# Six-wheeled Mars rover prototype

**Who and why**
- A university team needs a remotely driven rover for a Mars-analogue contest on desert and salt flats.
- It drives on six wheels, handles rocks and tools with an arm and gripper, and sends pictures from a camera mast.

**Volume and cost**
- One rover a year.
- At most €15,000 for materials, bought parts and outside work.

**Size and mass**
- 50 kg at most without payload (contest rule).
- With the arm carried: at most 1.5 m long, 1.4 m wide at its widest driving stance, and 1.6 m high to the aerial tips.

**Driving**
- At least 3.5 m/s on flat, firm ground.
- Each wheel follows at least 100 mm of rise and fall.
- At least 180 mm free under the body in its lowest stance.
- Climbs short, firm slopes of 25° with the payload, and holds there with the power off.
- Stops within 2 m from full speed when the stop button is pressed.
- Drive camera at least 0.8 m above the ground.

**Handling**
- Lifts 5 kg.
- Grips it at least 0.75 m from the arm's shoulder, and picks it off the ground ahead.
- Takes objects up to 60 mm across.
- Works with the rover tilted 15°.
- Stays where it is when the power fails.

**Duty and environment**
- One hour of mixed driving and arm work per charge.
- 24 V nominal on board.
- Salt dust, sand and drizzle.
- Packs change in the field without opening the electronics bay.

**Open**
- Materials, processes and suppliers are the designer's choice.

# The design

**What the ground asks**

The contest allows 50 kg, and the payload adds 5. I size the drives for 62 kg all the same, because six driven wheels and an arm seldom come out light. That is 608 N, or 101 N a tyre. On a 25° slope gravity takes 608 x sin 25° = 257 N, and rolling resistance of a tenth adds about 55 N. With 240 mm tyres that makes 312 x 0.12 / 6 = 6.2 N m a wheel.

A rocker-bogie would follow the steps without springs. But at 3.5 m/s a 120 mm tyre radius climbs a 100 mm step in 118 mm of travel, or 0.034 s. The wheel then rises at about 3 m/s, and the linkage hands much of that to the body and the mast. I give each wheel its own sprung leg instead.

Each leg is a parallelogram of two wishbones, 312 mm long and 68 mm apart, which keeps the wheel upright. It stands 50° below level. Level legs would still fit the width, at 1,342 mm, but they would bring the belly down by 312 x sin 50° = 239 mm, to about 90 mm. The steep leg has its price: from rest to full bump the tyre scrubs 75 mm outward.

The leg stations are 312 mm apart. The corner wishbones sweep a further 175 mm, so the front axle lies 157 mm ahead of the arm's shoulder.

Steering the four corners would take four more gearmotors of about 0.64 kg, before any bearings. I steer by skidding. At a friction of 0.8 a tyre needs 101 x 0.8 x 0.12 = 9.7 N m, and the wheel motors peak at 15. They're rated at 5, so how long a turn they bear has to be worked out from their heating.

**A wheel that spares its gearbox**

A bought 52 mm planetary gearmotor gives 5 N m at 320 rpm, which is 4.0 m/s. It sits inside a turned 6061 tube clamped in the knuckle. Its own shaft could carry the wheel, but then every stone would bend the gearbox. So the rim runs on two 60 x 78 x 10 bearings over the tube, 76 mm apart, and a keyed hub passes torque alone. A lip seal closes the inboard side, and an O-ringed cap closes the tube. The tyre is a bought monster-truck one, its beads clamped against the rim by screwed plates.

Each motor has a 0.4 N m spring brake ahead of its 16:1 gearbox, so 6.4 N m at the wheel. Six of them hold 320 N against the slope's 257.

**Body and legs from flat stock**

One rover pays for no moulds or castings. The €15,000 therefore goes into bought drives, and most of the structure is laser-cut plate, folded sheet or turned bar.

The body is a 2 mm 5052 tub. Sheet alone would dent at the leg pivots, so an 8 mm 7075 ring frame stands behind each pair of leg brackets, and the bracket screws go into it. The wishbones are 6061 lattices, 10 mm thick above and 12 mm below. Laser edges are too rough to run on bush flanges, so the root ears are milled to 139.4 mm between flanges 140 mm apart. The pivots are 6 mm shoulder screws in polymer bushes, which need no grease to collect salt dust. A coil-over damper with a threaded spring seat limits the travel.

Small covers, trays and guards are printed in PETG.

**An arm that stays put without power**

The upper arm is 365 mm, the forearm 325 mm, and the pads' middle lies 189 mm beyond the wrist. The elbow stops 16° short of straight, which leaves 872 mm of reach. There 5 kg makes 43 N m. With the arm's own weight I estimate 69 N m at the shoulder, still to be measured.

Strain-wave gears would be lighter and freer of play, but they need brakes, and three of them would take too much of the budget. I use worm gears with bought bronze wheels at base, shoulder and elbow. A single-start module 2 worm of 24 mm has a lead angle of atan(2/24) = 4.8°, which locks at rest if friction exceeds about 0.08. Both axes of each gearbox are bored in one milled case, so the mesh needs no setting.

- **Shoulder:** a 5 N m motor through 40:1, rated at 90 N m against 69.
- **Elbow:** 30:1, rated at 45 N m. The payload makes 25 N m, and forearm and wrist bring it to about 36.
- **Base:** 30:1, rated at 25 N m. At 15° of tilt it needs 69 x sin 15° = 18. A bolted crossed roller bearing takes the tilting moment.
- **Wrist pitch:** 15 N m with a brake, against 9.3 from the payload and about 1 from the gripper.
- **Wrist roll:** 2 N m through 52:18 teeth, rated at 5. A 5 kg load 50 mm off the axis asks for 2.5. These teeth don't lock, so the motor has a spring brake that holds its rated 2 N m at the shaft, against 2.5 x 18 / 52 = 0.9 from the load. It costs 20 mm and about 80 g at the wrist.

The elbow's gearbox could sit at the elbow. I put it 249 mm lower and push the forearm's tail with two rods. The motor and worm wheel alone weigh 1.1 kg, so this takes 2.7 N m off the shoulder. The rods work hardest near dead centre: 60 / (0.085 x sin 16°) = 2,560 N at the peak. If play leaves that to one rod, a 6 mm bar buckles at 1,950 N. An 8 mm stainless bar holds about 6,200 N before I allow for its threaded necks. Those, at 2,560 / 14.2 = 180 MPa, must still be checked with bending. The wrist is driven the same way, with the motor near the elbow and its rods in fork heads, so that the levers aren't bent sideways.

The gripper has two hinged jaws, drawn by a brass nut on an 8 x 2 screw. The screw locks too. Its motor gives 900 N of thrust, 1,400 at the peak.

**Power, leads and dust**

Two 22.2 V, 10 Ah packs hold 444 Wh. They sit under their own cover at the tail, four screws from daylight, and lift out through a hatch. Dust that falls in there would reach the boards, so a 2 mm FR4 bulkhead on the ring frame ahead of the packs closes the bay. Its edges and the holes for the leads are filled with silicone, and a strip of the lid's foam lies on the frame. The stop button cuts the bridges and the contactors and lets the brakes close, while the encoders stay alive.

Every wheel lead plugs in at the side wall and runs between the wishbones. The arm's leads hang in a loop from the nose, which takes the travel of base and shoulder, and are tied on both sides of the elbow. A coiled lead serves the rolling gripper, so roll is limited to one turn each way. The lid lies on foam squeezed from 2 to 1.5 mm, and the fan blows in through a filter. Its air passes a second filter in the bulkhead and leaves through the right wall, beside the front boards. From a vent at the tail it would leave without reaching them.

**Building it**

The base drive is built on its plate between two frames and lowered into the tub. The other frames, the bulkhead and the rails follow, then the legs, with each wheel finished on the bench. Boards, packs and end panels go in before the lid. The arm grows outward from the turret, and the mast comes last. To take a wheel off with its motor, I draw its pivot screws, cut the ties on its lead and unwire the plug, because the lead passes through the lower wishbone.

**Check against the brief**

- **Mass, 50 kg: missed.** I estimate 57.4 kg, of which the wheels with their drives are 21. They are the first place to save. At least 7.4 kg must come off: lighter tyres, rims, motor tubes and wheel motors first, the motors with the same torque, speed and brake, then slimmer wishbones and arm plates. The strength of all that gets thinner has to be worked out again.
- **Size: met.** 1.36 m long with the arm carried, its camera foremost; 1.27 m wide at full bump; 1.44 m high standing and 1.46 at full droop. The limits are 1.5, 1.4 and 1.6.
- **Speed: met** by the motor's rating, 4.0 m/s at 24 V and about 3.7 m/s at the packs' nominal 22.2 V, against 3.5. Below 20.9 V the rating no longer gives that, so a run on nearly empty packs must show it.
- **Wheel travel: met**, 115 mm against 100.
- **Clearance: met.** 212 mm under the floor plugs at full bump, against 180. The knuckles beside the wheels are only 75 mm off the ground, and a rock can catch them: they need skid plates, which aren't in the model yet.
- **Slope:** holding is met if all six tyres grip. Climbing takes 6.2 N m a wheel, above the rated 5 and below the peak 15, so it is met for short climbs only. Grip is to be tested, and so is how long motors and bridges bear the overload.
- **Stop:** 62 x 4.0² / (2 x 320) = 1.6 m, plus the brakes' closing time; to be tested. They have 0.11 s; if they're slower, the top speed must be capped nearer 3.5 m/s.
- **Drive camera: met.** 967 mm standing, 874 mm at full bump, against 800.
- **Payload and reach: met on paper**, 5 kg at 872 mm, against 750. With the upper arm at its lowest the pads reach the ground about 0.5 m ahead of the nose.
- **Grip: met**, 75 mm between the pads' middles and 63 at their inner ends, against 60. The nut has no guide, so a load on one jaw bends the screw. Its plain shank runs in a second bush at the spindle's nose, but the bending stress stays open: if it comes out too high, the nut needs a guide.
- **Tilt: met on paper** at 15°. Beyond about 21° at full reach the base drive is over its rating.
- **Holding without power: met on paper.** The worms hold base, shoulder and elbow, spring brakes the wrist's pitch and roll, and the screw the grip. Whether the worms also stop a moving arm, and don't creep when shaken, needs a trial; if not, their motors need brakes.
- **One hour: to be tested.** The packs allow a mean of 444 W if emptied, and 355 W at the usual 80% discharge.
- **24 V: met**, as a 24 V system on 22.2 V packs.
- **Dust and drizzle: to be tested.** The wheel's outer face is pierced, so the outboard bearing has only its own seals.
- **Pack change: met.** The lid over the boards stays on, and the bulkhead parts them from the packs while the hatch is open. How warm the boards run behind two filters is to be tested.
- **€15,000: not costed.** Laser-cut plate, bought tyres and gearmotors, and worms in place of strain-wave gears serve it, but only a priced parts list can show it, and that is due before release.

The model that follows still has the missed mass and lacks the knuckles' skid plates, whose weight must be saved as well. Both must be put right before its release.

design.py (build123d, millimetres) builds the pieces and their assembly, and ends with product, the parts list, where each made piece names the folder of its shop programs. Its other words: bodies: what moves as one, the first standing still; joins: how the copies of a body hold; joints: a tree, each at 0 in the pose drawn; stops: copies that meet at the end of a range; loops: pins that close a linkage; couples: gears, screws, belts and cables; rolls: how it runs on the floor; springs: their two ends; cables: drawn only; order: each copy with the way it comes from, and how far; show: about six seconds of the product at work; along: threaded on before the wire is fixed; yearly: how many are made in a year; spec: the ratings, loads, sizes and flows of such a product; drives: what moves each axis; tools: tool points with their payload. Part 1 of 6:

FILE: design.py
"""Six-wheeled Mars rover: box body, six double-wishbone legs with hub drives, five-axis arm with gripper, camera mast.

The nose points to -y and the rover's left is +x.
"""
from collections import defaultdict
from contextlib import contextmanager
from math import acos, atan2, cos, degrees, hypot, pi, radians, sin, tan

from build123d import *


# Threads and fits
PITCH = {3: 0.5, 4: 0.7, 5: 0.8, 6: 1.0}
CLEAR = {3: 3.4, 4: 4.5, 5: 5.5, 6: 6.6}
COUNTERBORE = {3: 6.0, 4: 7.5}
LEAD_IN, MOUTH = 0.4, 0.5  # chamfers on turned edges, and on milled or reamed bores
SLIP = 0.04  # off the shaft, in a reamed or bored hole
SHAFT_FIT, SEAT_FIT = 0.01, 0.02  # interference under a bearing: k5 on its shaft, N7 in aluminium
PILOT_PLAY = 0.3  # round a spigot, in a laser-cut hole
COVER_PLAY = 0.07  # round a gear cover's spigot, H7/f7
PIN_SLOT = 3.1  # for the 3 mm pin in a motor's shaft

# Body
BODY_W, BODY_L, BELLY, WALL_TOP, WALL = 364, 788, 330, 457, 2
SIDE, END, FLOOR = BODY_W / 2, BODY_L / 2, BELLY + WALL
GASKET_T, GASKET_GAP, LID_T, LID_SPACER_D = 2, 1.5, 1.5, 9  # foam, squeezed by a quarter
DECK = WALL_TOP + GASKET_GAP + LID_T
NOTCH_W, NOTCH_END = 130, -268
NOTCH_WALL, NOTCH_WALL_END = 10, -251
COVER_L, COVER_H = 138, 25
LID_SCREW_X, LID_SCREW_Y, COVER_SCREW_Y = 169, (-372, -120, 120), (275, 372)
FRAME_T, FRAME_SIDE, FRAME_BAR = 8, 14, 10  # ring frames behind the leg brackets
RAIL, RAIL_T, RAIL_L = 20, 3, 782  # inner rails
FLOOR_SCREW_X, ARM_PLATE_X = 100, (-135, -60, 60, 135)
PANEL_SCREWS = [(s * x, z) for s in (1, -1) for x, z in ((173, 342), (154, 441))]
LUG_X, LUG_Z, LUG_PITCH = 128, 338, 16
BIG_SOCKETS, SMALL_SOCKETS = [(x, z) for x in (96, 131) for z in (400, 365)], [(104, 430), (126, 430)]
NOSE_CAMERA, NOSE_SLOT = (-115, 430), (-122, 412)
SWITCH_Y, SWITCH_Z, SWITCH_CUT = (103, 129, 155), 417, (22, 28.5)
METER, METER_CUT = (131, 383), (54, 17)
SERVICE_PORT, SERVICE_CUT = (-45, 429), (18, 7)
STOP_BUTTON, FAN, FAN_PITCH = (0, 420), (-100, 394), 50  # on the tail
VENT = (-156, 394)  # on the right wall
# In the bulkhead: the opening for the fan's air, and the holes for the leads of the packs (red and black), the rear wheels, the stop button and the fan
AIRWAY, PACK_LEADS, PACK_LEAD_Z, REAR_LEAD, STOP_LEADS, FAN_LEAD = (75, 400), ((116, 20), (3, -42)), 442, (142, 385), ((11, 430), (11, 420)), (-160, 400)
MAT, MAT_T, NOSE_MAT, WEEP_HOLE = 60, 5, (44, 15), 3  # open-cell filter foam, 45 pores an inch, and a drain in each bay of the floor
HOOD_DEPTH, HOOD_WALL, HOOD_RIBS, HOOD_SCREWS, HOOD_BOSS = 20, 2, 20, (69, 48), 7.5
GROMMET_HOLE, SOCKET_D, WHEEL_CABLE_Y, WHEEL_CABLE_Z = 12, 16, -50, 357
MAST_SOCKETS, DRAIN, DRAIN_D, DRAIN_WALL = [(150, 176), (150, 204)], (-57, -376), 8, 1  # in the floor
HATCH = (316, 116)
LID_STUDS = [(s * 174, y + t * 7) for s in (1, -1) for y in (-133, 133) for t in (1, -1)] + [(s * 8, -4) for s in (1, -1)]
COVER_STUDS, STUD_L, DECK_PAD, DECK_PAD_AT = [(-150, -57), (80, -57), (-53, 28), (-33, 28)], (18, 10), (62, 76), (-111, -338)
BOARD, WHEEL_BOARD, BOARD_HOLES, BOARD_T, BOARD_LIFT = (104, 72), (134, 72), (94, 62), 1.6, 8
BOARD_X = (-120, -40, 40, 120)
ARM_DRIVERS, WHEEL_DRIVERS = [(x, -156) for x in BOARD_X], [(x, 0) for x in BOARD_X[:3]]
CONTROLLER, SUPPLY_BOARD = (BOARD_X[3], 0), (BOARD_X[0], 156)
POWER_PLUG, MOTOR_PLUGS = (0, 25), ((-27, 28), (27, 28))  # on the boards
BUS_PLUGS, SENSOR_PLUGS = ((-9, -31), (9, -31)), ((-30, -31), (30, -31))
SIDE_PLUGS, ETHERNET_PLUG, SENSE_PLUG, GAP_PAD, GAP_PAD_AT = ((-46, -12), (46, -12)), (-48, 8), (46, 8), (80, 20), (0, 10)
FUSE_BLOCK, DIODE_PAIR = (-42, 156), (57, 166)
CONTACTORS, PACK_FUSES, CONTROL_FUSES = [(92, 110), (22, 110)], [(97, 212), (22, 212)], [(100, 166), (14, 166)]  # the left pack's, and the right one's
FUSE_BLOCK_SIZE, CONTACTOR_SIZE, PACK_FUSE_SIZE, CONTROL_FUSE_SIZE, DIODE_PAIR_SIZE = (46, 120, 32), (64, 46, 52), (70, 24, 22), (20, 56, 16), (58, 20, 12)
BATTERY, BATTERY_X, BATTERY_Y, PACK_PLUG, PACK_PLUG_AT = (150, 72, 60), 80, 308, (21, 10, 20), (0, -22)
TRAY, TRAY_WALL, TRAY_FLOOR, TRAY_SCREW_X, STRAP, STRAP_X = (156, 82, 24), 2.5, 5, 20, (20, 1.5), 45  # 2.5 mm along each side of the pack, for swelling

# Legs
LEG_PITCH, SWEEP, LEG, LEG_DROP, BUMP, DROOP = 312, 175, 312, 50, 22, 7
HUB_Z, KNUCKLE_LOW, PIVOT_GAP, PIVOT_X = 120, 26, 68, 193
LOWER_Z = round(HUB_Z - KNUCKLE_LOW + LEG * sin(radians(LEG_DROP)), 2)
UPPER_T, LOWER_T, EAR, UPPER_TIP = 10, 12, 70, 25
BUSH_D, BUSH_FLANGE, PIN_D, LUG_W = 8, 1, 6, 10  # flanged plain bush 6 x 8 x 10
PIN_EAR, PIN_SUNK, END_PLAY = 14, 4, 0.2  # each pivot screw's shoulder is sunk in its ear, which spares the neck
ROOT_PLAY, ROOT_FACING, BRACKET_HOLE = 0.3, (10, 8), 5.3  # milled off each ear of a root, with that cutter and so far past the pivot: 0.3 to 0.9 of end play as the brackets sit
ROOT_FACE = EAR - ROOT_PLAY
BRACKET_Y, BRACKET_FOOT, BRACKET_SCREW_Z = EAR + BUSH_FLANGE + LUG_W / 2, 12, (356, 420)
FRAME_Y = [leg + s * BRACKET_Y for leg in (-LEG_PITCH, 0, LEG_PITCH) for s in (-1, 1)]
KNUCKLE_T, KNUCKLE_HALF, KNUCKLE_RING, KNUCKLE_CLAMP = 16, 36, 34, (13, -39)
KNUCKLE_SLIT = 4.5
FORK, KNUCKLE_CHEEK = (inside + BUSH_FLANGE + END_PLAY for inside in (KNUCKLE_HALF, UPPER_TIP))
CLEVIS_PIN, CLEVIS_SLOT, CLEVIS_W, CLEVIS_T, CLEVIS_SCREWS = 18, 12, 27.6, 16, 19.8
DAMPER_TOP_Z, DAMPER_FOOT = 446, 130
SPRING_D, SPRING_WIRE, SPRING_TOP, SEAT_FROM_EYE, SEAT_THREAD = 35, 4.5, 108, 28, 20
SPRING_COILS, SPRING_PRELOAD = 8, 10  # 18 N/mm; it carries the sprung weight with the legs a quarter of their travel off the droop stop
# Wishbone rails as (across, down the leg, bend radius); struts as (width, from, to)
UPPER_STRAIGHT_RAIL = [(66.5, 10), (66.5, 24, 20), (76, 56, 60), (69, 122, 150), (37, 186, 150), (21.5, 262, 60), (21.5, 290)]
UPPER_STRAIGHT_STRUTS = [(5, (26, 20), (26, 190)), (5, (78, 55), (26, 92)), (5, (70, 120), (26, 152)), (7, (45, 190), (0, 190)), (5, (26, 190), (0, 262)), (5, (0, 255), (0, 280))]
UPPER_SWEPT_RAILS = ([(-66.5, 10), (-66.5, 24, 20), (-76, 56, 60), (-66, 152, 85), (153.5, 272, 12), (153.5, 290)],
                     [(66.5, 10), (66.5, 24, 20), (74, 46, 40), (76, 92, 40), (196.5, 262, 20), (196.5, 290)])
UPPER_SWEPT_STRUTS = [(5, (-26, 20), (-26, 176)), (5, (26, 20), (26, 174)), (5, (-78, 86), (-26, 86)), (5, (78, 86), (26, 86)), (5, (56, 154), (178, 278)),
                      (5, (56, 154), (14, 198)), (5, (112, 138), (54, 220)), (5, (146, 186), (98, 244)), (5, (176, 228), (136, 264))]
UPPER_SWEPT_LOOP = [(73, 70), (72, 177, 70), (-26, 177)]
LOWER_STRAIGHT_RAIL = [(65, -7), (65, 14, 25), (77, 46, 60), (77, 135, 160), (42, 228, 100), (42, 319)]
LOWER_STRAIGHT_STRUTS = [(9, (20, 46), (20, 222)), (6, (80, 68), (20, 114)), (6, (78, 116), (20, 162)), (6, (66, 180), (0, 180))]
LOWER_SWEPT_RAILS = ([(-65, -7), (-65, 14, 25), (-77, 46, 60), (-72, 176, 80), (133, 238, 16), (133, 319)],
                     [(65, -7), (65, 14, 25), (76, 42, 30), (78, 84, 40), (217, 228, 40), (217, 319)])
LOWER_SWEPT_STRUTS = [(9, (-20, 46), (-20, 192)), (9, (20, 46), (20, 204)), (6, (-80, 96), (-20, 96)), (6, (82, 84), (20, 146)), (6, (52, 114), (160, 222)),
                      (6, (20, 150), (84, 222)), (6, (116, 120), (52, 186)), (6, (150, 156), (88, 224)), (6, (-72, 140), (-20, 140))]
ARCH_CENTRE, WINDOW_R = 257, 1.6
TIE, TIE_SPOTS = (3.6, 1.2), {"straight": ((77, 98), (-77, 98)), "swept": ((77.1, 66), (-76.2, 66))}  # cable ties, and their places on the lower rails
STRUT_TIES = {"straight": (0, 180, 0), "swept": (137, 170.3, -47.6)}  # the wheel's lead comes up through the window beyond, and is tied across this strut: place and turn

# Wheel, measured outboard from the knuckle's middle plane
TYRE_R, TYRE_BORE, RIM_IN, RIM_OUT, RING_D, RING_T = 120, 94, 21, 159, 102, 4
WHEEL_MID = (RIM_IN + RIM_OUT) / 2
BEAD_D, BEAD_T, BEAD_GAP, BEAD_CIRCLE, BEAD_SCREWS, LUGS, LUG_T = 96, 6, 5, 88, 8, 18, 10
TUBE_D, TUBE_BORE, TUBE_START, TUBE_END, CAP_T = 58, 53, -39, 133, 3
HUB_BEARING, HUB_BEARING_AT = (60, 78, 10), (40, 116)
SEAL, SEAL_AT, SEAL_RAMP = (65, 80, 8), 26, (3, 4)  # the ramp leads a seal's lip on at 20 degrees: off the diameter, and length
WHEEL_MOTOR_FACE, HUB_START, HUB_CIRCLE, HUB_NOSE, CAP_CIRCLE = 128, 139, 34, 20, 44
CAP_O_RING, CAP_SPIGOT, CAP_PILOT = (50, 1.5), (50.7, 2.5), 1.5  # the tube's bore squeezes the O-ring by 23%
COLLAR_BORE, COLLAR_L, COLLAR_PLAY, COLLAR_SCREWS = 38, 8, 0.1, (200, 340)  # its screws lie in the tube's lower half, where no water stands
WHEEL_LEAD, GLAND_THREAD = 6, (12, 1.5, 7)  # cable gland M12 x 1.5, in the middle of the cap
SHAFT_PLAY = 0.1  # round a motor's shaft, where the driven piece has bearings of its own

# Gearmotors: diameter, gearbox length, motor and encoder length, pilot, screw circle, thread, shaft, shaft length
WHEEL_MOTOR = (52, 48, 102, 32, 42, 5, 12, 30)
WORM_MOTOR = (42, 46, 68, 25, 35, 4, 8, 22)
PITCH_MOTOR = (42, 58, 70, 25, 35, 4, 10, 35)
GRIP_MOTOR = (36, 35, 50, 20, 28, 3, 8, 20)
ROLL_MOTOR = (32, 36, 66, 16, 26, 3, 6, 24)
PAN_MOTOR = (28, 24, 36, 16, 22, 3, 6, 26)
MOTOR_PILOT_H, MOTOR_THREAD_L = 2, 9

# Worm gearboxes of base, shoulder and elbow: closed, packed with grease, and slid onto the keyed shaft that they drive
WORM_MODULE, WORM_D, WORM_HALF, WORM_WHEEL_W, WORM_BACKLASH, WORM_SLOT = 2, 24, 16, 16, 0.12, 4.5
WORM_LEAD = pi * WORM_MODULE  # one right-hand start
WHEEL_GAP = 1  # all round the rims of a throated wheel
# Teeth, the wheel's bearings, its bore, and the key DIN 6885 A (width, height, length, depth in the shaft)
BIG_GEAR, SMALL_GEAR = (40, (40, 52, 7), 25, (8, 7, 40, 4)), (30, (30, 42, 7), 20, (6, 6, 32, 3.5))
CASE_HALF, CAVITY_HALF, CASE_WALL, GEAR_COVER_AT, GEAR_COVER_T, GEAR_COVER_SCREWS = 21.5, 12.5, 6, 17, 2.5, (15, 165, 270)
# Along the worm, from the mesh toward the motor
CASE_BACK, NEEDLE_AT, CHAMBER_AT, WORM_BEARING_AT, CASE_END, WORM_PIN_AT, WORM_END, WORM_MOTOR_FACE = -33, -28, -18, 29, 47, 54, 56.5, 59
NEEDLE, CHAMBER_D, WORM_BEARING, WORM_NUT = (12, 16, 10), 30, (15, 35, 15.9), (15, 25, 6)
FLANGE_EDGES, FLANGE_SCREWS = (-26, 23), [(s * x, y) for x, y in ((16.5, 19), (13, -21.5)) for s in (1, -1)]
SHOULDER_LUG, ELBOW_LUG, LUG_D, TORQUE_PIN_D = (-18, 75), (58, -2), 16, 10
BASE_LUGS = [(s * ELBOW_LUG[0], ELBOW_LUG[1]) for s in (1, -1)]

# Arm
ARM_Y, SHOULDER_Z, UPPER_ARM, UPPER_LEAN, FOREARM, FORE_DIP, TOOL_DIP, ROLL = -330, 510, 365, 22, 325, 29, 55, 42
SHOULDER_MOTOR_DIP, CRANK_AT, CRANK, CRANK_RISE, LEVER, LEVER_AXIS = 13, 116, 85, 29, 95, (-50, 23)
ARM_PLATE_T, SLEW, SLEW_CIRCLES, TURRET_SEAL, SPINDLE_FLANGE, SPINDLE_FLANGE_D, BASE_POST = 6, (35, 95, 15), (45, 83), (58, 72, 8), 8, 54, 28.5
ARM_PLATE_Z = WALL_TOP - FRAME_BAR - ARM_PLATE_T
TURRET_TOP, TURRET_D, TURRET_T = 458, 100, 8
CHEEK_IN, CHEEK_T, CHEEK_HALF, CHEEK_TOP, CHEEK_FOOT, CHEEK_SCREW, AXLE_SQUARE = 23, 10, 28, 40, 8, 34, 18
LINK_T, CRANK_T, LEVER_T, UPPER_IN, FORE_IN, LEVER_IN, LEVER_SEAT = 4, 6, 5, 36, 44, 26, 28
UPPER_OUT, FORE_OUT, LEVER_OUT = UPPER_IN + LINK_T, FORE_IN + LINK_T, LEVER_SEAT + LEVER_T
BASE_WORM_Z = ARM_PLATE_Z - BASE_POST - CASE_HALF
PIVOT_BEARING, HOUSING_D, HOUSING_FLANGE, HOUSING_CIRCLE, HOUSING_L, FLANGE_T = (15, 28, 7), 32, 46, 38, 9, 3
AXLE_D, INNER_RING, CRANK_SQUARE, ELBOW_SPIGOT, TRUNNION_CIRCLE, ADAPTER_T = PIVOT_BEARING[0], 19, 11, 10, 23, 8
UPPER_SPACERS, FORE_SPACERS, SPACER_D = ((235, -12), (300, 5)), ((140, 6), (168, 6)), 12
FORE_SLOTS = ((68, 0, 40, 12), (218, 0, 60, 10))
LEVER_PIN = (2.5, 12)  # two spring pins carry the torque through each lever
TRUNNION_NECK, TRUNNION_FLANGE, HUB_FLAT, HUB_TURN = 17, 29, 11, 9  # at the ends of its range a wrist rod passes 2 mm over the flat of a lever's hub
LEVER_BUSH, FORK_HEAD, FORK_THROAT, FORK_REACH, FORK_PLAY = (5, 7), 10, 20, 30, 0.2  # fork head DIN 71752 G 5 x 20
# Magnetic limit switches as (x, y, turn): the shoulder's and the elbow's two on the upper arm, the wrist pitch's two on the forearm.
# Each sees its 2 mT within 1 degree of the end of the range; the elbow's lie parallel to the crank's edge, which is then 4 mm or more away.
SWITCH, SWITCH_HOLES, UPPER_SWITCHES, FORE_SWITCHES = (28, 14, 9), 18, ((32, 22, 0), (58, 8, 21), (154, 8.5, -34)), ((100, 16, 0), (271, 6, 0))
SHOULDER_RANGE, BASE_RANGE = (-12, 120), (-150, 150)
SHOULDER_LEAD, BASE_LEAD = 14, 8  # degrees from a magnet to its switch at the end of the range
MAGNET, RING_MAGNET, CHEEK_MAGNET_R, CRANK_MAGNETS, ROD_MAGNET_AT = (6, 3), (8.1, 12, 8), 35, ((28, 9.5), (52, -7)), 231
HOME_SWITCH, HOME_HOLES, BASE_SWITCH_R, ROLL_SWITCH_R, PAN_SWITCH_R = (18, 7, 4), 11, 58.5, 32, 17.5
ROD_D, ROD_END_REACH, ROD_THREAD, ROD_SPACER, BALL_W = 8, 27, 9, 4, 8  # female rod end M5
ROD_BOLT_HOLE, ROD_THREAD_L = 5.1, 13
WRIST_ROD = hypot(FOREARM - LEVER_AXIS[0], LEVER_AXIS[1])

# Wrist and gripper, measured along the tool from the pitch axis
BLOCK_BACK, BLOCK_FRONT, WRIST_H, WRIST_PLATE_T, WRIST_SCREWS = -20, 22, 50, 3, (42, 40)
ROD_RELIEF_AT, ROD_RELIEF = 13, 1  # behind each lever's hub the block's side is milled back, for the rod to pass with the tool right down
ROLL_BEARING, ROLL_BEARING_AT = (30, 42, 7), (-18, 15)
GEAR_MODULE, GEAR_TEETH, PINION_TEETH, BACKLASH, GEAR_AT, GEAR_W, PINION_W = 1.5, 52, 18, 0.12, 34, 16, 12
ROLL_CENTRES = GEAR_MODULE * (GEAR_TEETH + PINION_TEETH) / 2
TOOL_CIRCLE, TOOL_NOSE, GRIP_MOTOR_FACE, THRUST_AT = 40, 20, -32, 26
ADAPTER_SET_SCREW, ADAPTER_NOTCH, COUPLING_PINS, COUPLING_SLOT = -23.5, (3.5, 6), (-25, 16), 5.5
DOG_SCREW, DOG, DOG_HOLE = (6, 8), (4, 1.75), 4.1  # ISO 4028: two dog points in the spindle's wall take the grip's opening thrust and torque, 120 MPa at 1400 N
PALM_AT, PALM_T, PALM_W, JAW_PIVOT = GEAR_AT + GEAR_W, 6, 48, (32, 64)
JAW_T, JAW_INNER, JAW_LINK_PIN, JAW_BLOCK_PINS, JAW_SHUT = 3, 49, (14, 52), ((18, 86), (21, 114)), 13.5
JAW_OUTLINE = [(-11, -10, 8), (9, -10, 8), (31, 38, 50), (41, 86, 70), (35, 126, 50), (9, 163, 1), (6, 161, 1), (14, 140, 20), (10, 124), (4, 72, 20), (3, 40, 30), (-9, 12, 15)]
JAW_BLOCK, PAD_AT, PAD_L = [(6, 72), (30, 72, 3), (35, 98, 20), (31, 124, 20)], 125, 42
JAW_PIN_D = PIN_D - 2 * SLIP
NUT_AT, NUT_PIN, NUT_SLOT, NUT_SIZE, LEAD, PAD_T = 92, 12, 6.5, (34, 20, 16), 2, 3
NOSE_END = PALM_AT + 3  # the spindle's nose, where a second bush takes the nut's side load off the lead screw's overhang
SCREW_THREAD, NUT_RELIEF = (76, NUT_AT + 32), (8.5, 4)  # the screw is plain as far as the nut allows, and the nut is bored back to pass over its shank
GRIP_LINK = hypot(JAW_PIVOT[0] + JAW_LINK_PIN[0] - NUT_PIN, JAW_PIVOT[1] + JAW_LINK_PIN[1] - NUT_AT)
GUARD_SCREWS, FIN_SCREWS, FIN_T = (20, -ROLL_CENTRES - 8), (50, 63), 6
STALK_TOP, STALK_SCREWS, STALK_BEND, STALK_DIP, STALK_CAMERA, STALK_W, STRIP_T = 56, (142, 180), 198, 18, 66, 18, 3
POINTER_BEND, POINTER_TILT, POINTER_AT = 36, 20, 26
BAND_W, POINTER_WAY, POINTER_WAY_R = 16, 3, 12.5  # the pointers' lead runs through the roll spindle
# Cable ties hold the arm's leads on both sides of each joint
HARNESS_D, TRUNK_D, LEAD_D, TIE_HOLE, TIE_HOLES = 17, 14, 5, 4.5, 9  # all eight leads, the five that cross the elbow, and one
HARNESS_TIE, HARNESS_TIE_IN = (130, 29.6, -1.5), 6  # on the upper arm's front edge, 60 mm ahead of the nose when the arm is down, and its hole's distance from that edge
TRUNK_Z, FORE_TRUNK_Z = -6, -16  # on the forearm the trunk lies to one side, clear of the elbow motor when the arm is folded
WEB_TIE, WEB_W, LEAD_TIES = (212, -11.8), 13.6, ((154, -8), (254, -7))  # on the forearm: round the web under the long slot, and through holes
FIN_TIE, STALK_TIES = (104, 30), (-50, -26)
LEAD_PLUGS = (16, 8, 24)  # a mated pair of XT60

# Mast
MAST, MAST_D, MAST_WALL, MAST_TOP, MAST_TURN = (206, 190), 40, 2, 1200, 40
SLOT, SLOT_PITCH, SLOT_FIRST, SLOTS = (34, 11), 51, 384, 16
CLAMP_T, CLAMP_R, CLAMP_Z, CLAMP_SCREWS, CLAMP_EAR = 10, 27, (336, 440), 50, (31, 8)
CAP_H, CAP_CIRCLE_MAST, CAP_PIN = 4, 26, 9
PAN_REACH, PAN_TURN, PAN_Z, PAN_HUB, YOKE_Z, TILT_Z, TILT = 98, -8, 885, 26, 927, 967, 30
YOKE_SERVO, YOKE_PIVOT, CRADLE_ENDS, ZOOM_D = (29, 36), (-42.5, -37.5), (-31, 26.5), 40
SERVO_HORN, SERVO_TOP = (18, 8, 3.2), 12.9
SERVO_HOLES = [(y, z) for y in (-5, 5) for z in (14.65, -34.85)]  # standard hobby servo
HEAD_LEFT, HEAD_RIGHT, HEAD_POST, HEAD_POSTS = -76, 70, 55, [(x, y) for x in (-38, 56) for y in (-8, 76)]
# Units on the head plate: middle, size, and the pitch of their two M3 holes along y
HEAD_CAMERA = ((-52, -80), (38, 36, 40), 20)
RECEIVER = ((-10, -116), (36, 36, 12), 20)
CLOVER_SENDER = ((-58, -46), (22, 26, 50), 14)
VEE_SENDER = ((-18, 95), (36, 20, 68), 10)
VIDEO_SWITCH = ((4, 44), (64, 48, 44), 30)
HEAD_CONVERTER = ((46, 38), (40, 58, 20), 34)
VIDEO_FILTER = ((-10, -44), (40, 40, 40), 22)
MODEM_AT, ROUTER_AT, FLANGE_UNIT_PITCH = (16, -22), (58, 30), 36

UP, DOWN = Vector(0, 0, 1), Vector(0, 0, -1)
PLUS_X, MINUS_X, PLUS_Y, MINUS_Y = Vector(1, 0, 0), Vector(-1, 0, 0), Vector(0, 1, 0), Vector(0, -1, 0)
ON_BASE = (Align.CENTER, Align.CENTER, Align.MIN)
UNDER_TOP = (Align.CENTER, Align.CENTER, Align.MAX)
BOTH = (1, -1)


# ---------------------------------------------------------------- features
def polar(r, angle):
    return r * cos(radians(angle)), r * sin(radians(angle))


def circle_of(d, count=4, start=45, z=0, about=(0, 0)):
    """Points evenly spaced on a circle."""
    return [(about[0] + x, about[1] + y, z) for x, y in (polar(d / 2, start + 360 * k / count) for k in range(count))]


def grid_of(w, h, z=0, about=(0, 0)):
    return [(about[0] + i * w / 2, about[1] + j * h / 2, z) for i in BOTH for j in BOTH]


def outline(*corners):
    """A sketch through corners (x, y) or (x, y, radius)."""
    with BuildSketch(mode=Mode.PRIVATE) as sketch:
        Polygon(*[corner[:2] for corner in corners], align=None)
        for x, y, *radius in corners:
            if radius:
                fillet(sketch.vertices().sort_by_distance((x, y, 0))[0], radius[0])
    return sketch.sketch


def mirrored(corners):
    return [(-x, *rest) for x, *rest in corners]


def symmetric(*corners):
    """An outline from its right half."""
    return outline(*corners, *mirrored(corners)[::-1])


def flanks(width, line):
    """Left and right edge of a band along a centre line of (x, y, bend radius)."""
    points, left, right = [Vector(*corner[:2]) for corner in line], [], []
    ways = [(b - a).normalized() for a, b in zip(points, points[1:])]
    for point, corner, a, b in zip(points, line, [ways[0], *ways], [*ways, ways[-1]]):
        out = UP.cross(a + b) * (width / 2 / (1 + a.dot(b)))
        turn = width / 2 if a.cross(b).Z > 0 else -width / 2
        left.append(((point + out).X, (point + out).Y, *(r - turn for r in corner[2:])))
        right.append(((point - out).X, (point - out).Y, *(r + turn for r in corner[2:])))
    return left, right


def band(width, line):
    left, right = flanks(width, line)
    return outline(*left, *right[::-1])


def folded(t, *points):
    """Section of sheet along its middle line, bent at an inner radius of one thickness."""
    return band(t, [points[0], *[(*point, 1.5 * t) for point in points[1:-1]], points[-1]])


def turned(outside, inside=None, lead=LEAD_IN):
    """Half section of a turned piece from steps [z, d, z, d, ..., z], with its sharp edges chamfered; a pair of diameters is a taper."""
    def run(steps):
        points = [(end / 2, z) for k, d in enumerate(steps[1::2]) for end, z in zip(d if isinstance(d, tuple) else (d, d), steps[2 * k::2])]
        return list(dict.fromkeys(points))
    ring = [Vector(*p) for p in run(outside) + run(inside or [outside[0], 0, outside[-1]])[::-1]]
    corners = []
    for before, here, after in zip(ring[-1:] + ring, ring, ring[1:] + ring[:1]):
        a, b = here - before, after - here
        if lead and here.X > 0 and a.cross(b).Z > 0 and abs(a.dot(b)) < 1e-6 and min(a.length, b.length) > 2.4 * lead:
            corners += [here - a.normalized() * lead, here + b.normalized() * lead]
        else:
            corners.append(here)
    return Plane.XZ * outline(*[(p.X, p.Y) for p in corners])


def holes(d, spots, depth, way=DOWN):
    with Locations(*[Plane(spot, z_dir=way) for spot in spots]):
        Cylinder(d / 2, depth, align=ON_BASE, mode=Mode.SUBTRACT)


def blind_taps(m, spots, depth, way=DOWN):
    """Blind threads, with the core hole three pitches deeper and the drill's point."""
    core, floor = m - PITCH[m], depth + 3 * PITCH[m]
    holes(m, spots, depth, way)
    holes(core, spots, floor, way)
    with Locations(*[Plane(Vector(spot) + way * floor, z_dir=way) for spot in spots]):
        Cone(core / 2, 0, core / 2 / tan(radians(59)), align=ON_BASE, mode=Mode.SUBTRACT)


def drilled(d, spots, depth, way=DOWN):
    """Blind holes, with the drill's point."""
    holes(d, spots, depth, way)
    with Locations(*[Plane(Vector(spot) + way * depth, z_dir=way) for spot in spots]):
        Cone(d / 2, 0, d / 2 / tan(radians(59)), align=ON_BASE, mode=Mode.SUBTRACT)


def sunk_seats(spots, way):
    """For the shoulders of the pivot screws."""
    drilled(PIN_D, spots, PIN_SUNK, way)


def magnet_seats(spots, way, sunk=0):
    drilled(MAGNET[0] + 0.1, spots, MAGNET[1] + sunk, way)


def lead_ins(d, spots, way=DOWN):
    """Chamfers on the mouths of bores."""
    with Locations(*[Plane(spot, z_dir=way) for spot in spots]):
        Cone(d / 2 + MOUTH, d / 2, MOUTH, align=ON_BASE, mode=Mode.SUBTRACT)


def key_pocket(gear, z=0):
    """In the shaft of that gearbox, toward +x."""
    _, _, d, (width, _, length, depth) = gear
    with BuildSketch(Plane.YZ.offset(d / 2 - depth), mode=Mode.PRIVATE) as pocket:
        with Locations((0, z)):
            SlotOverall(length, width, rotation=90)
    extrude(pocket.sketch, depth, mode=Mode.SUBTRACT)


def squares(size, start, end):
    """On both ends of a shaft."""
    with BuildSketch(Plane.XY.offset(start), Plane.XY.offset(-end), mode=Mode.PRIVATE) as waste:
        Circle(size)
        Rectangle(size - SLIP, size - SLIP, mode=Mode.SUBTRACT)
    extrude(waste.sketch, end - start, mode=Mode.SUBTRACT)


def pin_slot(z0, z1):
    """Across the end of a hollow shaft, along x: it takes a motor's 3 mm pin and lets it float endwise."""
    with Locations((0, 0, z0)):
        Box(20, PIN_SLOT, z1 - z0, align=ON_BASE, mode=Mode.SUBTRACT)


def pairs(spots, pitch, z=0):
    return [(x + s * pitch / 2, y, z) for x, y in spots for s in BOTH]


def turned_to(x, y, turn):
    return Pos(x, y) * Rot(0, 0, turn)


def switch_holes(switches, z=0):
    return [spot for x, y, turn in switches for spot in circle_of(SWITCH_HOLES, 2, turn, z, (x, y))]


def tie_holes(spots):
    """Above and below a lead that runs along x."""
    return [(x, y + s * TIE_HOLES / 2, 0) for x, y in spots for s in BOTH]


def cross_hole(d, z):
    """Right through along x, for a spring pin."""
    holes(d, [(20, 0, z)], 40, MINUS_X)


def sketch_holes(d, spots):
    with Locations(*[spot[:2] for spot in spots]):
        Circle(d / 2, mode=Mode.SUBTRACT)


def disc(d, z0, z1, mode=Mode.ADD, at=(0, 0)):
    with Locations((*at, z0)):
        Cylinder(d / 2, z1 - z0, align=ON_BASE, mode=mode)


def lattice(rail, rails, struts, solid):
    """A plate between two rails, with round-cornered windows between its struts and solid patches."""
    (outer_a, inner_a), (inner_b, outer_b) = flanks(rail, rails[0]), flanks(rail, rails[1])
    with BuildSketch(mode=Mode.PRIVATE) as windows:
        add(outline(*inner_a, *inner_b[::-1]))
        for width, start, end in struts:
            SlotCenterPoint((Vector(start) + Vector(end)) / 2, end, width, mode=Mode.SUBTRACT)
        add(solid, mode=Mode.SUBTRACT)
    with BuildSketch(mode=Mode.PRIVATE) as plate:
        add(outline(*outer_a, *outer_b[::-1]))
        for window in windows.faces():
            if window.area / window.outer_wire().length > 1.3 * WINDOW_R:
                add(Face(window.outer_wire().offset_2d(-WINDOW_R).offset_2d(WINDOW_R)), mode=Mode.SUBTRACT)
    return plate.sketch


def both_sides(struts):
    return struts + [(width, (-a[0], a[1]), (-b[0], b[1])) for width, a, b in struts if a[0] or b[0]]


def gear_outline(teeth, module=GEAR_MODULE, backlash=BACKLASH):
    """Involute teeth of 20 degrees, with a tooth on +x."""
    pitch = module * teeth / 2
    base, tip, root = pitch * cos(radians(20)), pitch + module, pitch - 1.25 * module

    def half(r):
        pressure = acos(min(base / r, 1))
        return degrees((pi * module - 2 * backlash) / 4 / pitch + tan(radians(20)) - radians(20) - tan(pressure) + pressure)
    flank = [max(base, root), (max(base, root) + tip) / 2, tip]
    with BuildSketch(mode=Mode.PRIVATE) as sketch:
        with BuildLine():
            for k in range(teeth):
                angle, step = 360 * k / teeth, 360 / teeth
                for s in BOTH:
                    ThreePointArc(*[polar(r, angle + s * half(r)) for r in flank])
                    if root < base:
                        Line(polar(root, angle + s * half(root)), polar(base, angle + s * half(base)))
                ThreePointArc(*[polar(tip, angle + s * half(tip)) for s in (-1, 0, 1)])
                ThreePointArc(polar(root, angle + half(root)), polar(root, angle + step / 2), polar(root, angle + step - half(root)))
        make_face()
    return sketch.sketch


# ---------------------------------------------------------------- body
def board_posts():
    boards = ARM_DRIVERS + WHEEL_DRIVERS + [CONTROLLER, SUPPLY_BOARD]
    return [grid_of(BOARD_HOLES[1], BOARD_HOLES[0], BELLY, board) for board in boards]


def switchgear_holes(size):
    """Two M4 holes along the longer side of a unit that stands on the floor."""
    return [(s * (size[0] / 2 - 8), 0, 0) if size[0] > size[1] else (0, s * (size[1] / 2 - 8), 0) for s in BOTH]


SWITCHGEAR = {"Fuse block": ([FUSE_BLOCK], FUSE_BLOCK_SIZE), "Contactor": (CONTACTORS, CONTACTOR_SIZE), "Pack fuse": (PACK_FUSES, PACK_FUSE_SIZE),
              "Control fuse": (CONTROL_FUSES, CONTROL_FUSE_SIZE), "Diode pair": ([DIODE_PAIR], DIODE_PAIR_SIZE)}
FLOOR_SCREWS = [(s * FLOOR_SCREW_X, y, BELLY) for y in FRAME_Y for s in BOTH]
TRAY_SCREWS = pairs([(s * BATTERY_X, BATTERY_Y) for s in BOTH], 2 * TRAY_SCREW_X, BELLY)
GEAR_SCREWS = [(x + dx, y + dy, BELLY) for spots, size in SWITCHGEAR.values() for x, y in spots for dx, dy, _ in switchgear_holes(size)]
LID_SCREWS = [(s * LID_SCREW_X, y) for y in LID_SCREW_Y + COVER_SCREW_Y for s in BOTH]
LEG_Y = (-LEG_PITCH, 0, LEG_PITCH)
CLEVIS_Y = [leg + s * CLEVIS_SCREWS / 2 for leg in LEG_Y for s in BOTH]
CLAMP_Y = [MAST[1] + s * CLAMP_SCREWS / 2 for s in BOTH]


def make_tub():
    with BuildPart() as tub:
        x, z = SIDE - WALL / 2, BELLY + WALL / 2
        extrude(Plane.XZ * folded(WALL, (-x, WALL_TOP), (-x, z), (x, z), (x, WALL_TOP)), END, both=True)
        holes(CLEAR[4], FLOOR_SCREWS + GEAR_SCREWS, WALL, UP)
        holes(5.4, TRAY_SCREWS, WALL, UP)  # self-clinching nuts M4
        holes(SOCKET_D + 0.2, [(*spot, BELLY) for spot in MAST_SOCKETS], WALL, UP)
        holes(DRAIN_D + 0.5, [(*DRAIN, BELLY)], WALL, UP)
        holes(WEEP_HOLE, [(0, (a + b) / 2, BELLY) for a, b in zip(FRAME_Y, FRAME_Y[1:])], WALL, UP)
        holes(4.2, sum(board_posts(), []), WALL, UP)  # self-clinching standoffs M3
        holes(CLEAR[5], [(SIDE, y, z) for y in FRAME_Y for z in BRACKET_SCREW_Z], BODY_W, MINUS_X)
        holes(CLEAR[4], [(SIDE, y, DAMPER_TOP_Z) for y in CLEVIS_Y], BODY_W, MINUS_X)
        holes(SOCKET_D + 0.2, [(SIDE, y + WHEEL_CABLE_Y, WHEEL_CABLE_Z) for y in LEG_Y], BODY_W, MINUS_X)
        with BuildSketch(Plane.YZ.offset(SIDE)):  # left wall: switches, meter, service port, mast
            with Locations(*[(y, SWITCH_Z) for y in SWITCH_Y]):
                Rectangle(*SWITCH_CUT)
            with Locations(METER):
                Rectangle(*METER_CUT)
            with Locations(SERVICE_PORT):
                Rectangle(*SERVICE_CUT)
            with Locations(*[(y, z + CLAMP_T / 2) for y in CLAMP_Y for z in CLAMP_Z]):
                Circle(CLEAR[5] / 2)
        extrude(amount=-WALL, mode=Mode.SUBTRACT)
        with BuildSketch(Plane.YZ.offset(-SIDE)):  # right wall: vent
            with Locations(VENT):
                with GridLocations(1, 8, 1, 6):
                    SlotOverall(40, 5)
            with Locations(*grid_of(*HOOD_SCREWS, about=VENT)):
                Circle(CLEAR[3] / 2)
        extrude(amount=WALL, mode=Mode.SUBTRACT)
    return tub.part


def make_frame():
    half, notch = SIDE - WALL, RAIL + 0.5
    with BuildPart() as frame:
        with BuildSketch():
            add(symmetric((half, FLOOR, 3), (half, WALL_TOP - notch), (half - notch, WALL_TOP - notch, 1), (half - notch, WALL_TOP)))
            inner = half - FRAME_SIDE
            add(symmetric((inner, FLOOR + FRAME_BAR, 8), (inner, 408, 8), (148, 424, 8), (148, WALL_TOP - FRAME_BAR, 8)), mode=Mode.SUBTRACT)
        extrude(amount=FRAME_T / 2, both=True)
        for s in BOTH:
            holes(5, [(s * half, BRACKET_SCREW_Z[0], 0)], FRAME_SIDE, MINUS_X * s)
            blind_taps(5, [(s * half, BRACKET_SCREW_Z[1], 0)], 12, MINUS_X * s)
        holes(4, [(s * FLOOR_SCREW_X, FLOOR, 0) for s in BOTH], FRAME_BAR, PLUS_Y)
        holes(4, [(x, WALL_TOP, 0) for x in ARM_PLATE_X], FRAME_BAR, MINUS_Y)
        lugs = [(s * LUG_X + t * LUG_PITCH / 2, LUG_Z) for s in BOTH for t in BOTH]
        holes(3, [(x, z, FRAME_T / 2) for x, z in PANEL_SCREWS + lugs], FRAME_T)
    return frame.part


def make_rail():  # drilled alike toward both ends, so that it suits either side
    with BuildPart() as rail:
        section = outline((0, 0), (RAIL, 0), (RAIL, RAIL_T), (RAIL_T, RAIL_T), (RAIL_T, RAIL), (0, RAIL))
        extrude(section, RAIL_L / 2, both=True)
        holes(CLEAR[4], [(0, WALL_TOP - DAMPER_TOP_Z, y) for y in CLEVIS_Y], RAIL_T, PLUS_X)
        holes(CLEAR[5], [(0, WALL_TOP - CLAMP_Z[1] - CLAMP_T / 2, s * y) for y in CLAMP_Y for s in BOTH], RAIL_T, PLUS_X)
        holes(4, [(SIDE - WALL - LID_SCREW_X, 0, s * y) for y in LID_SCREW_Y + COVER_SCREW_Y for s in BOTH], RAIL_T, PLUS_Y)
    return rail.part


def end_panel():
    half = SIDE - WALL - 0.5
    with BuildSketch(mode=Mode.PRIVATE) as panel:
        add(symmetric((half, FLOOR + 0.5, 3), (half, WALL_TOP, 1)))
        sketch_holes(CLEAR[3], PANEL_SCREWS)
    return panel.sketch


def make_nose():
    with BuildPart() as nose:
        with BuildSketch():
            add(end_panel())
            sketch_holes(20.2, BIG_SOCKETS)  # GX20
            sketch_holes(12.2, SMALL_SOCKETS + [NOSE_CAMERA])  # GX12, M12
            sketch_holes(CLEAR[3], [(s * LUG_X + t * LUG_PITCH / 2, LUG_Z) for s in BOTH for t in BOTH])
            with Locations(NOSE_SLOT):
                SlotOverall(30, 5, mode=Mode.SUBTRACT)
        extrude(amount=WALL)
    return nose.part


def make_tail():
    with BuildPart() as tail:
        with BuildSketch():
            add(end_panel())
            sketch_holes(22.3, [STOP_BUTTON])
            sketch_holes(CLEAR[4], grid_of(FAN_PITCH, FAN_PITCH, about=FAN))
            sketch_holes(CLEAR[3], grid_of(*HOOD_SCREWS, about=FAN))
            with Locations(FAN):
                with GridLocations(1, 8, 1, 6):
                    SlotOverall(40, 5, mode=Mode.SUBTRACT)
        extrude(amount=WALL)
    return tail.part


def make_bulkhead():  # FR4 sheet, so that no lead wears through to metal; silicone fills its edges and the holes round the leads
    side, shoulder = SIDE - WALL - 0.5, WALL_TOP - RAIL - 0.5
    inner = side - RAIL_T
    with BuildPart() as bulkhead:
        with BuildSketch():
            add(symmetric((side, FLOOR + 0.5, 3), (side, shoulder), (inner, shoulder), (inner, WALL_TOP - RAIL_T - 0.5)))
            sketch_holes(CLEAR[3], PANEL_SCREWS)
            sketch_holes(8, [(x, PACK_LEAD_Z) for pack in PACK_LEADS for x in pack])
            sketch_holes(7.5, [(s * REAR_LEAD[0], REAR_LEAD[1]) for s in BOTH])
            sketch_holes(4.5, [*STOP_LEADS, FAN_LEAD])
            with Locations(AIRWAY):
                with GridLocations(1, 8, 1, 6):
                    SlotOverall(40, 5, mode=Mode.SUBTRACT)
        extrude(amount=WALL)
    return bulkhead.part


def make_vent_hood():  # open only downward; its ribs hold a filter mat on the wall behind it
    size, inside = MAT + 2 * HOOD_WALL, HOOD_DEPTH - HOOD_WALL
    with BuildPart() as hood:
        with BuildSketch():
            RectangleRounded(size, size, HOOD_WALL)
            with Locations(*grid_of(*HOOD_SCREWS)):
                Circle(HOOD_BOSS / 2)
        extrude(amount=HOOD_DEPTH)
        Box(MAT, MAT, MAT_T, align=ON_BASE, mode=Mode.SUBTRACT)
        with BuildSketch(Plane.XY.offset(MAT_T)):
            with Locations((0, -HOOD_WALL)):
                Rectangle(MAT, size)
                with GridLocations(HOOD_RIBS, 1, 2, 1):
                    Rectangle(HOOD_WALL, size, mode=Mode.SUBTRACT)
        extrude(amount=inside - MAT_T, mode=Mode.SUBTRACT)
        holes(2.3, grid_of(*HOOD_SCREWS), 10, UP)
    return hood.part


def make_filter_mat():
    with BuildPart() as mat:
        with BuildSketch():
            Rectangle(MAT, MAT)
            sketch_holes(BUTTON_HEAD[4][0], grid_of(FAN_PITCH, FAN_PITCH))
        extrude(amount=MAT_T)
    return mat.part


def make_nose_filter():  # glued by its rim behind the slot
    with BuildPart() as mat:
        with BuildSketch():
            RectangleRounded(*NOSE_MAT, 3)
        extrude(amount=MAT_T)
    return mat.part


def lid_outline(screw_hole):
    with BuildSketch(mode=Mode.PRIVATE) as lid:
        add(outline((-SIDE, -END, 2), (-NOTCH_W / 2, -END, 2), (-NOTCH_W / 2, NOTCH_END, 6), (NOTCH_W / 2, NOTCH_END, 6),
                    (NOTCH_W / 2, -END, 2), (SIDE, -END, 2), (SIDE, END, 2), (-SIDE, END, 2)))
        sketch_holes(screw_hole, LID_SCREWS)
    return lid.sketch


def make_lid():
    with BuildPart() as lid:
        with BuildSketch():
            add(lid_outline(CLEAR[4]))
            with Locations((0, END - COVER_L / 2 - 2)):  # the packs lift straight out through it
                RectangleRounded(*HATCH, 6, mode=Mode.SUBTRACT)
            sketch_holes(3, LID_STUDS)
        extrude(amount=LID_T)
    return lid.part


def make_deck_pad():
    with BuildPart() as pad:
        with BuildSketch():
            RectangleRounded(*DECK_PAD, 2)
        extrude(amount=PAD_T)
    return pad.part


def make_lid_gasket():
    with BuildPart() as gasket:
        with BuildSketch():
            add(lid_outline(LID_SPACER_D + PILOT_PLAY))
            x, y, notch = SIDE - WALL - RAIL, END - WALL - FRAME_T, NOTCH_W / 2 + NOTCH_WALL
            add(symmetric((notch, NOTCH_WALL_END, 14), (notch, -y, 4), (x, -y, 4), (x, y, 4)), mode=Mode.SUBTRACT)
            with Locations((0, FRAME_Y[4])):  # on the bulkhead's frame
                Rectangle(2 * x + 2, FRAME_T)
        extrude(amount=GASKET_T)
    return gasket.part


def make_lid_spacer():  # stops the lid on its gasket
    with BuildPart() as spacer:
        with BuildSketch():
            Circle(LID_SPACER_D / 2)
            sketch_holes(CLEAR[4], [(0, 0)])
        extrude(amount=GASKET_GAP)
    return spacer.part


def make_notch_wall():  # stands on the arm plate, and carries the lid's gasket round the notch
    x, front, back = (NOTCH_W + NOTCH_WALL) / 2, FRAME_Y[0] + FRAME_T / 2 + 0.3, NOTCH_WALL_END - NOTCH_WALL / 2
    with BuildPart() as wall:
        extrude(band(NOTCH_WALL, [(-x, front), (-x, back, NOTCH_WALL), (x, back, NOTCH_WALL), (x, front)]), FRAME_BAR, UP)
        holes(3.5, [(x - NOTCH_WALL, ARM_Y + BASE_SWITCH_R, FRAME_BAR / 2)], 2 * NOTCH_WALL, PLUS_X)  # the base switch's lead is glued in here
    return wall.part


def make_cover_gasket():
    with BuildPart() as gasket:
        with BuildSketch():
            RectangleRounded(BODY_W, COVER_L, 2)
            RectangleRounded(BODY_W - 16, COVER_L - 16, 2, mode=Mode.SUBTRACT)
        extrude(amount=GASKET_T)
    return gasket.part


def make_battery_cover():
    t = LID_T
    x, y, top = SIDE - t / 2, (COVER_L - t) / 2, COVER_H + t / 2
    with BuildPart() as cover:
        extrude(Plane.XZ * folded(t, (-x, GASKET_GAP), (-x, top), (x, top), (x, GASKET_GAP)), COVER_L / 2 - 2 * t - 1, both=True)
        extrude(Plane.YZ * folded(t, (-y, GASKET_GAP), (-y, top), (y, top), (y, GASKET_GAP)), SIDE - 2 * t - 1, both=True)
        holes(CLEAR[4], [(s * LID_SCREW_X, y - END + COVER_L / 2, COVER_H) for y in COVER_SCREW_Y for s in BOTH], t, UP)
        holes(3, [(*spot, COVER_H) for spot in COVER_STUDS], t, UP)
    return cover.part


def make_cover_corner():  # closes the relief between the cover's flanges; x and y run inward from the corner
    relief, inner = 2 * LID_T + 0.8, LID_T + 0.1
    with BuildPart() as corner:
        extrude(outline((0, 0, 1.5), (relief, 0), (relief, relief), (0, relief)), COVER_H - GASKET_GAP + LID_T / 2)
        extrude(outline((inner, inner), (11, inner), (11, 4), (4, 11), (inner, 11)), COVER_H - GASKET_GAP - LID_T)
    return corner.part


PACK_Z, TRAY_SEAT = TRAY_FLOOR + GASKET_T, 2.6


def make_battery_tray():
    length, width, height = TRAY
    screw_spots = pairs([(0, 0)], 2 * TRAY_SCREW_X, TRAY_FLOOR)
    with BuildPart() as tray:
        with BuildSketch():
            RectangleRounded(length, width, 4)
        extrude(amount=height)
        with BuildSketch(Plane.XY.offset(TRAY_FLOOR)):
            RectangleRounded(length - 2 * TRAY_WALL, width - 2 * TRAY_WALL, 1.5)
        extrude(amount=height, mode=Mode.SUBTRACT)
        with Locations(*pairs([(0, 0)], 2 * STRAP_X)):  # the straps pass under it
            Box(STRAP[0] + 2, width, STRAP[1] + 0.5, align=ON_BASE, mode=Mode.SUBTRACT)
        holes(CLEAR[4], screw_spots, TRAY_FLOOR)
        holes(9, screw_spots, TRAY_FLOOR - TRAY_SEAT)
    return tray.part


def make_battery_pad():
    with BuildPart() as pad:
        with BuildSketch():
            RectangleRounded(*BATTERY[:2], 4)
        extrude(amount=GASKET_T)
    return pad.part


DRAIN_ENDS = (BELLY - 2, ARM_PLATE_Z + ARM_PLATE_T)


def make_drain_tube():  # empties the well round the turret under the belly
    with BuildPart() as tube:
        disc(DRAIN_D, *DRAIN_ENDS)
        disc(DRAIN_D - 2 * DRAIN_WALL, *DRAIN_ENDS, Mode.SUBTRACT)
    return tube.part


def make_winch_lug():
    with BuildPart() as lug:
        with BuildSketch():
            RectangleRounded(28, 12, 2)
        extrude(amount=FRAME_T)
        holes(CLEAR[3], [(s * LUG_PITCH / 2, 0, 0) for s in BOTH], FRAME_T, UP)
        holes(5, [(0, 0, 0)], FRAME_T, UP)
    return lug.part

def bare_board(size=BOARD):
    with BuildPart() as board:
        with BuildSketch():
            Rectangle(*size)
            sketch_holes(3.2, grid_of(*BOARD_HOLES))
        extrude(amount=BOARD_T)
    return board.part


def make_wheel_driver():
    return bare_board(WHEEL_BOARD)


def make_arm_driver():
    return bare_board()


def make_controller_board():
    return bare_board()


def make_supply_board():
    return bare_board()


# ---------------------------------------------------------------- legs
def make_leg_bracket():
    """x out from the wall, y up from the lower pivot."""
    out, foot, top = PIVOT_X - SIDE, BRACKET_FOOT, BRACKET_SCREW_Z[1] - LOWER_Z + 7
    with BuildPart() as bracket:
        with BuildSketch():
            add(outline((0, -3), (out - 3, -8, 5), (out + 8, -8, 7), (out + 8, 7, 7), (foot, 14, 4), (foot, PIVOT_GAP - 15, 4), (out + 8, PIVOT_GAP - 7, 7),
                        (out + 8, PIVOT_GAP + 7, 7), (foot, PIVOT_GAP + 11, 2), (foot, top, 2), (0, top)))
            sketch_holes(BUSH_D, [(out, 0), (out, PIVOT_GAP)])
        extrude(amount=LUG_W / 2, both=True)
        holes(BRACKET_HOLE, [(0, z - LOWER_Z, 0) for z in BRACKET_SCREW_Z], foot, PLUS_X)
        for s in BOTH:
            lead_ins(BUSH_D, [(out, y, s * LUG_W / 2) for y in (0, PIVOT_GAP)], DOWN * s)
    return bracket.part


def root_facings():
    """The cuts that leave the two faces which run on the bushes' flanges."""
    cutter, past = ROOT_FACING
    with BuildSketch(mode=Mode.PRIVATE) as cuts:
        with Locations(*pairs([(0, 0)], 2 * ROOT_FACE + cutter)):
            SlotCenterToCenter(2 * past, cutter, rotation=90)
    return cuts.sketch


def upper_wishbone(rails, struts, sweep, loop=None):
    """x along the pivots, y down the leg."""
    tip = outline((sweep - UPPER_TIP, 275, 2), (sweep + UPPER_TIP, 275, 2), (sweep + UPPER_TIP, LEG + 6, 2), (sweep - UPPER_TIP, LEG + 6, 2))
    root = symmetric((EAR, -6, 2), (EAR, 25))
    with BuildPart() as wishbone:
        with BuildSketch():
            add(lattice(7, rails, struts, [root, tip, *([band(6, loop)] if loop else [])]))
            add([root, tip])
            add([symmetric((EAR - PIN_EAR, -10), (EAR - PIN_EAR, 19, 4)), root_facings()], mode=Mode.SUBTRACT)
            with Locations((sweep, LEG - 6)):
                RectangleRounded(2 * (UPPER_TIP - PIN_EAR), 50, 4, mode=Mode.SUBTRACT)
        extrude(amount=UPPER_T / 2, both=True)
        for s in BOTH:
            pivots = [(s * ROOT_FACE, 0, 0), (sweep + s * UPPER_TIP, LEG, 0)]
            holes(5, pivots, PIN_EAR, MINUS_X * s)
            sunk_seats(pivots, MINUS_X * s)
    return wishbone.part


def lower_wishbone(rails, struts, sweep):
    with BuildSketch(mode=Mode.PRIVATE) as solid:
        add(symmetric((90, -10), (90, 52)))
        with Locations((0, DAMPER_FOOT)):
            Rectangle(40, 24)
        with Locations((sweep, ARCH_CENTRE + 40)):
            SlotCenterToCenter(80, 2 * FORK + 16, rotation=90)
    with BuildPart() as wishbone:
        with BuildSketch():
            add(lattice(LUG_W, rails, struts, solid.sketch))
            add([symmetric((EAR - PIN_EAR, -10), (EAR - PIN_EAR, 40, 16)), root_facings()], mode=Mode.SUBTRACT)
            with Locations((sweep, ARCH_CENTRE + 40)):
                SlotCenterToCenter(80, 2 * FORK, rotation=90, mode=Mode.SUBTRACT)
        extrude(amount=LOWER_T / 2, both=True)
        holes(CLEAR[4], [(s * CLEVIS_SCREWS / 2, DAMPER_FOOT, LOWER_T / 2) for s in BOTH], LOWER_T)
        for s in BOTH:
            holes(5, [(s * ROOT_FACE, 0, 0)], PIN_EAR, MINUS_X * s)
            sunk_seats([(s * ROOT_FACE, 0, 0)], MINUS_X * s)
            holes(BUSH_D, [(sweep + s * (FORK + LUG_W), LEG, 0)], LUG_W, MINUS_X * s)
    return wishbone.part


def make_upper_straight_wishbone():
    return upper_wishbone((mirrored(UPPER_STRAIGHT_RAIL), UPPER_STRAIGHT_RAIL), both_sides(UPPER_STRAIGHT_STRUTS), 0)


def make_upper_swept_wishbone():
    return upper_wishbone(UPPER_SWEPT_RAILS, UPPER_SWEPT_STRUTS, SWEEP, UPPER_SWEPT_LOOP)


def make_lower_straight_wishbone():
    return lower_wishbone((mirrored(LOWER_STRAIGHT_RAIL), LOWER_STRAIGHT_RAIL), both_sides(LOWER_STRAIGHT_STRUTS), 0)


def make_lower_swept_wishbone():
    return lower_wishbone(LOWER_SWEPT_RAILS, LOWER_SWEPT_STRUTS, SWEEP)


def make_damper_clevis():
    """Its foot lies on y = 0 and the pin runs along x."""
    half, slot, top = CLEVIS_W / 2, CLEVIS_SLOT / 2, CLEVIS_PIN + 7
    with BuildPart() as clevis:
        extrude(symmetric((half, 0), (half, top, 1), (slot, top, 1), (slot, 6, 3.5)), CLEVIS_T / 2, both=True)
        holes(PIN_D + 0.1, [(-half, CLEVIS_PIN, 0)], half - slot, PLUS_X)
        holes(5, [(half, CLEVIS_PIN, 0)], half - slot, MINUS_X)
        blind_taps(4, [(s * CLEVIS_SCREWS / 2, 0, 0) for s in BOTH], 9.5, PLUS_Y)
    return clevis.part


def damper_foot(drop):
    """The damper's lower eye in a left leg's plane, with the wishbones at that angle."""
    along, above = polar(DAMPER_FOOT, -drop), polar(LOWER_T / 2 + CLEVIS_PIN, 90 - drop)
    return Vector(PIVOT_X + along[0] + above[0], 0, LOWER_Z + along[1] + above[1])


DAMPER_TOP = Vector(SIDE + CLEVIS_PIN, 0, DAMPER_TOP_Z)
DAMPER_L, DAMPER_SHORT, DAMPER_LONG = ((damper_foot(LEG_DROP + a) - DAMPER_TOP).length for a in (0, -BUMP, DROOP))
SPRING_L = DAMPER_L - SEAT_FROM_EYE - SPRING_TOP
PISTON_AT = 118


def make_damper_body():
    with BuildPart() as body:
        revolve(turned([5, 10, 13, 18, SPRING_TOP - 24, 26, SPRING_TOP - 4, 36, SPRING_TOP, 22, PISTON_AT + 19]), Axis.Z)
        Cylinder(7, CLEVIS_SLOT - 0.4, rotation=(0, 90, 0))
        holes(PIN_D + 0.05, [(CLEVIS_SLOT, 0, 0)], 2 * CLEVIS_SLOT, MINUS_X)
        disc(15, PISTON_AT - DAMPER_L + DAMPER_SHORT, PISTON_AT + 5 + DAMPER_LONG - DAMPER_L, Mode.SUBTRACT)
        disc(8.1, PISTON_AT, PISTON_AT + 20, Mode.SUBTRACT)
    return body.part
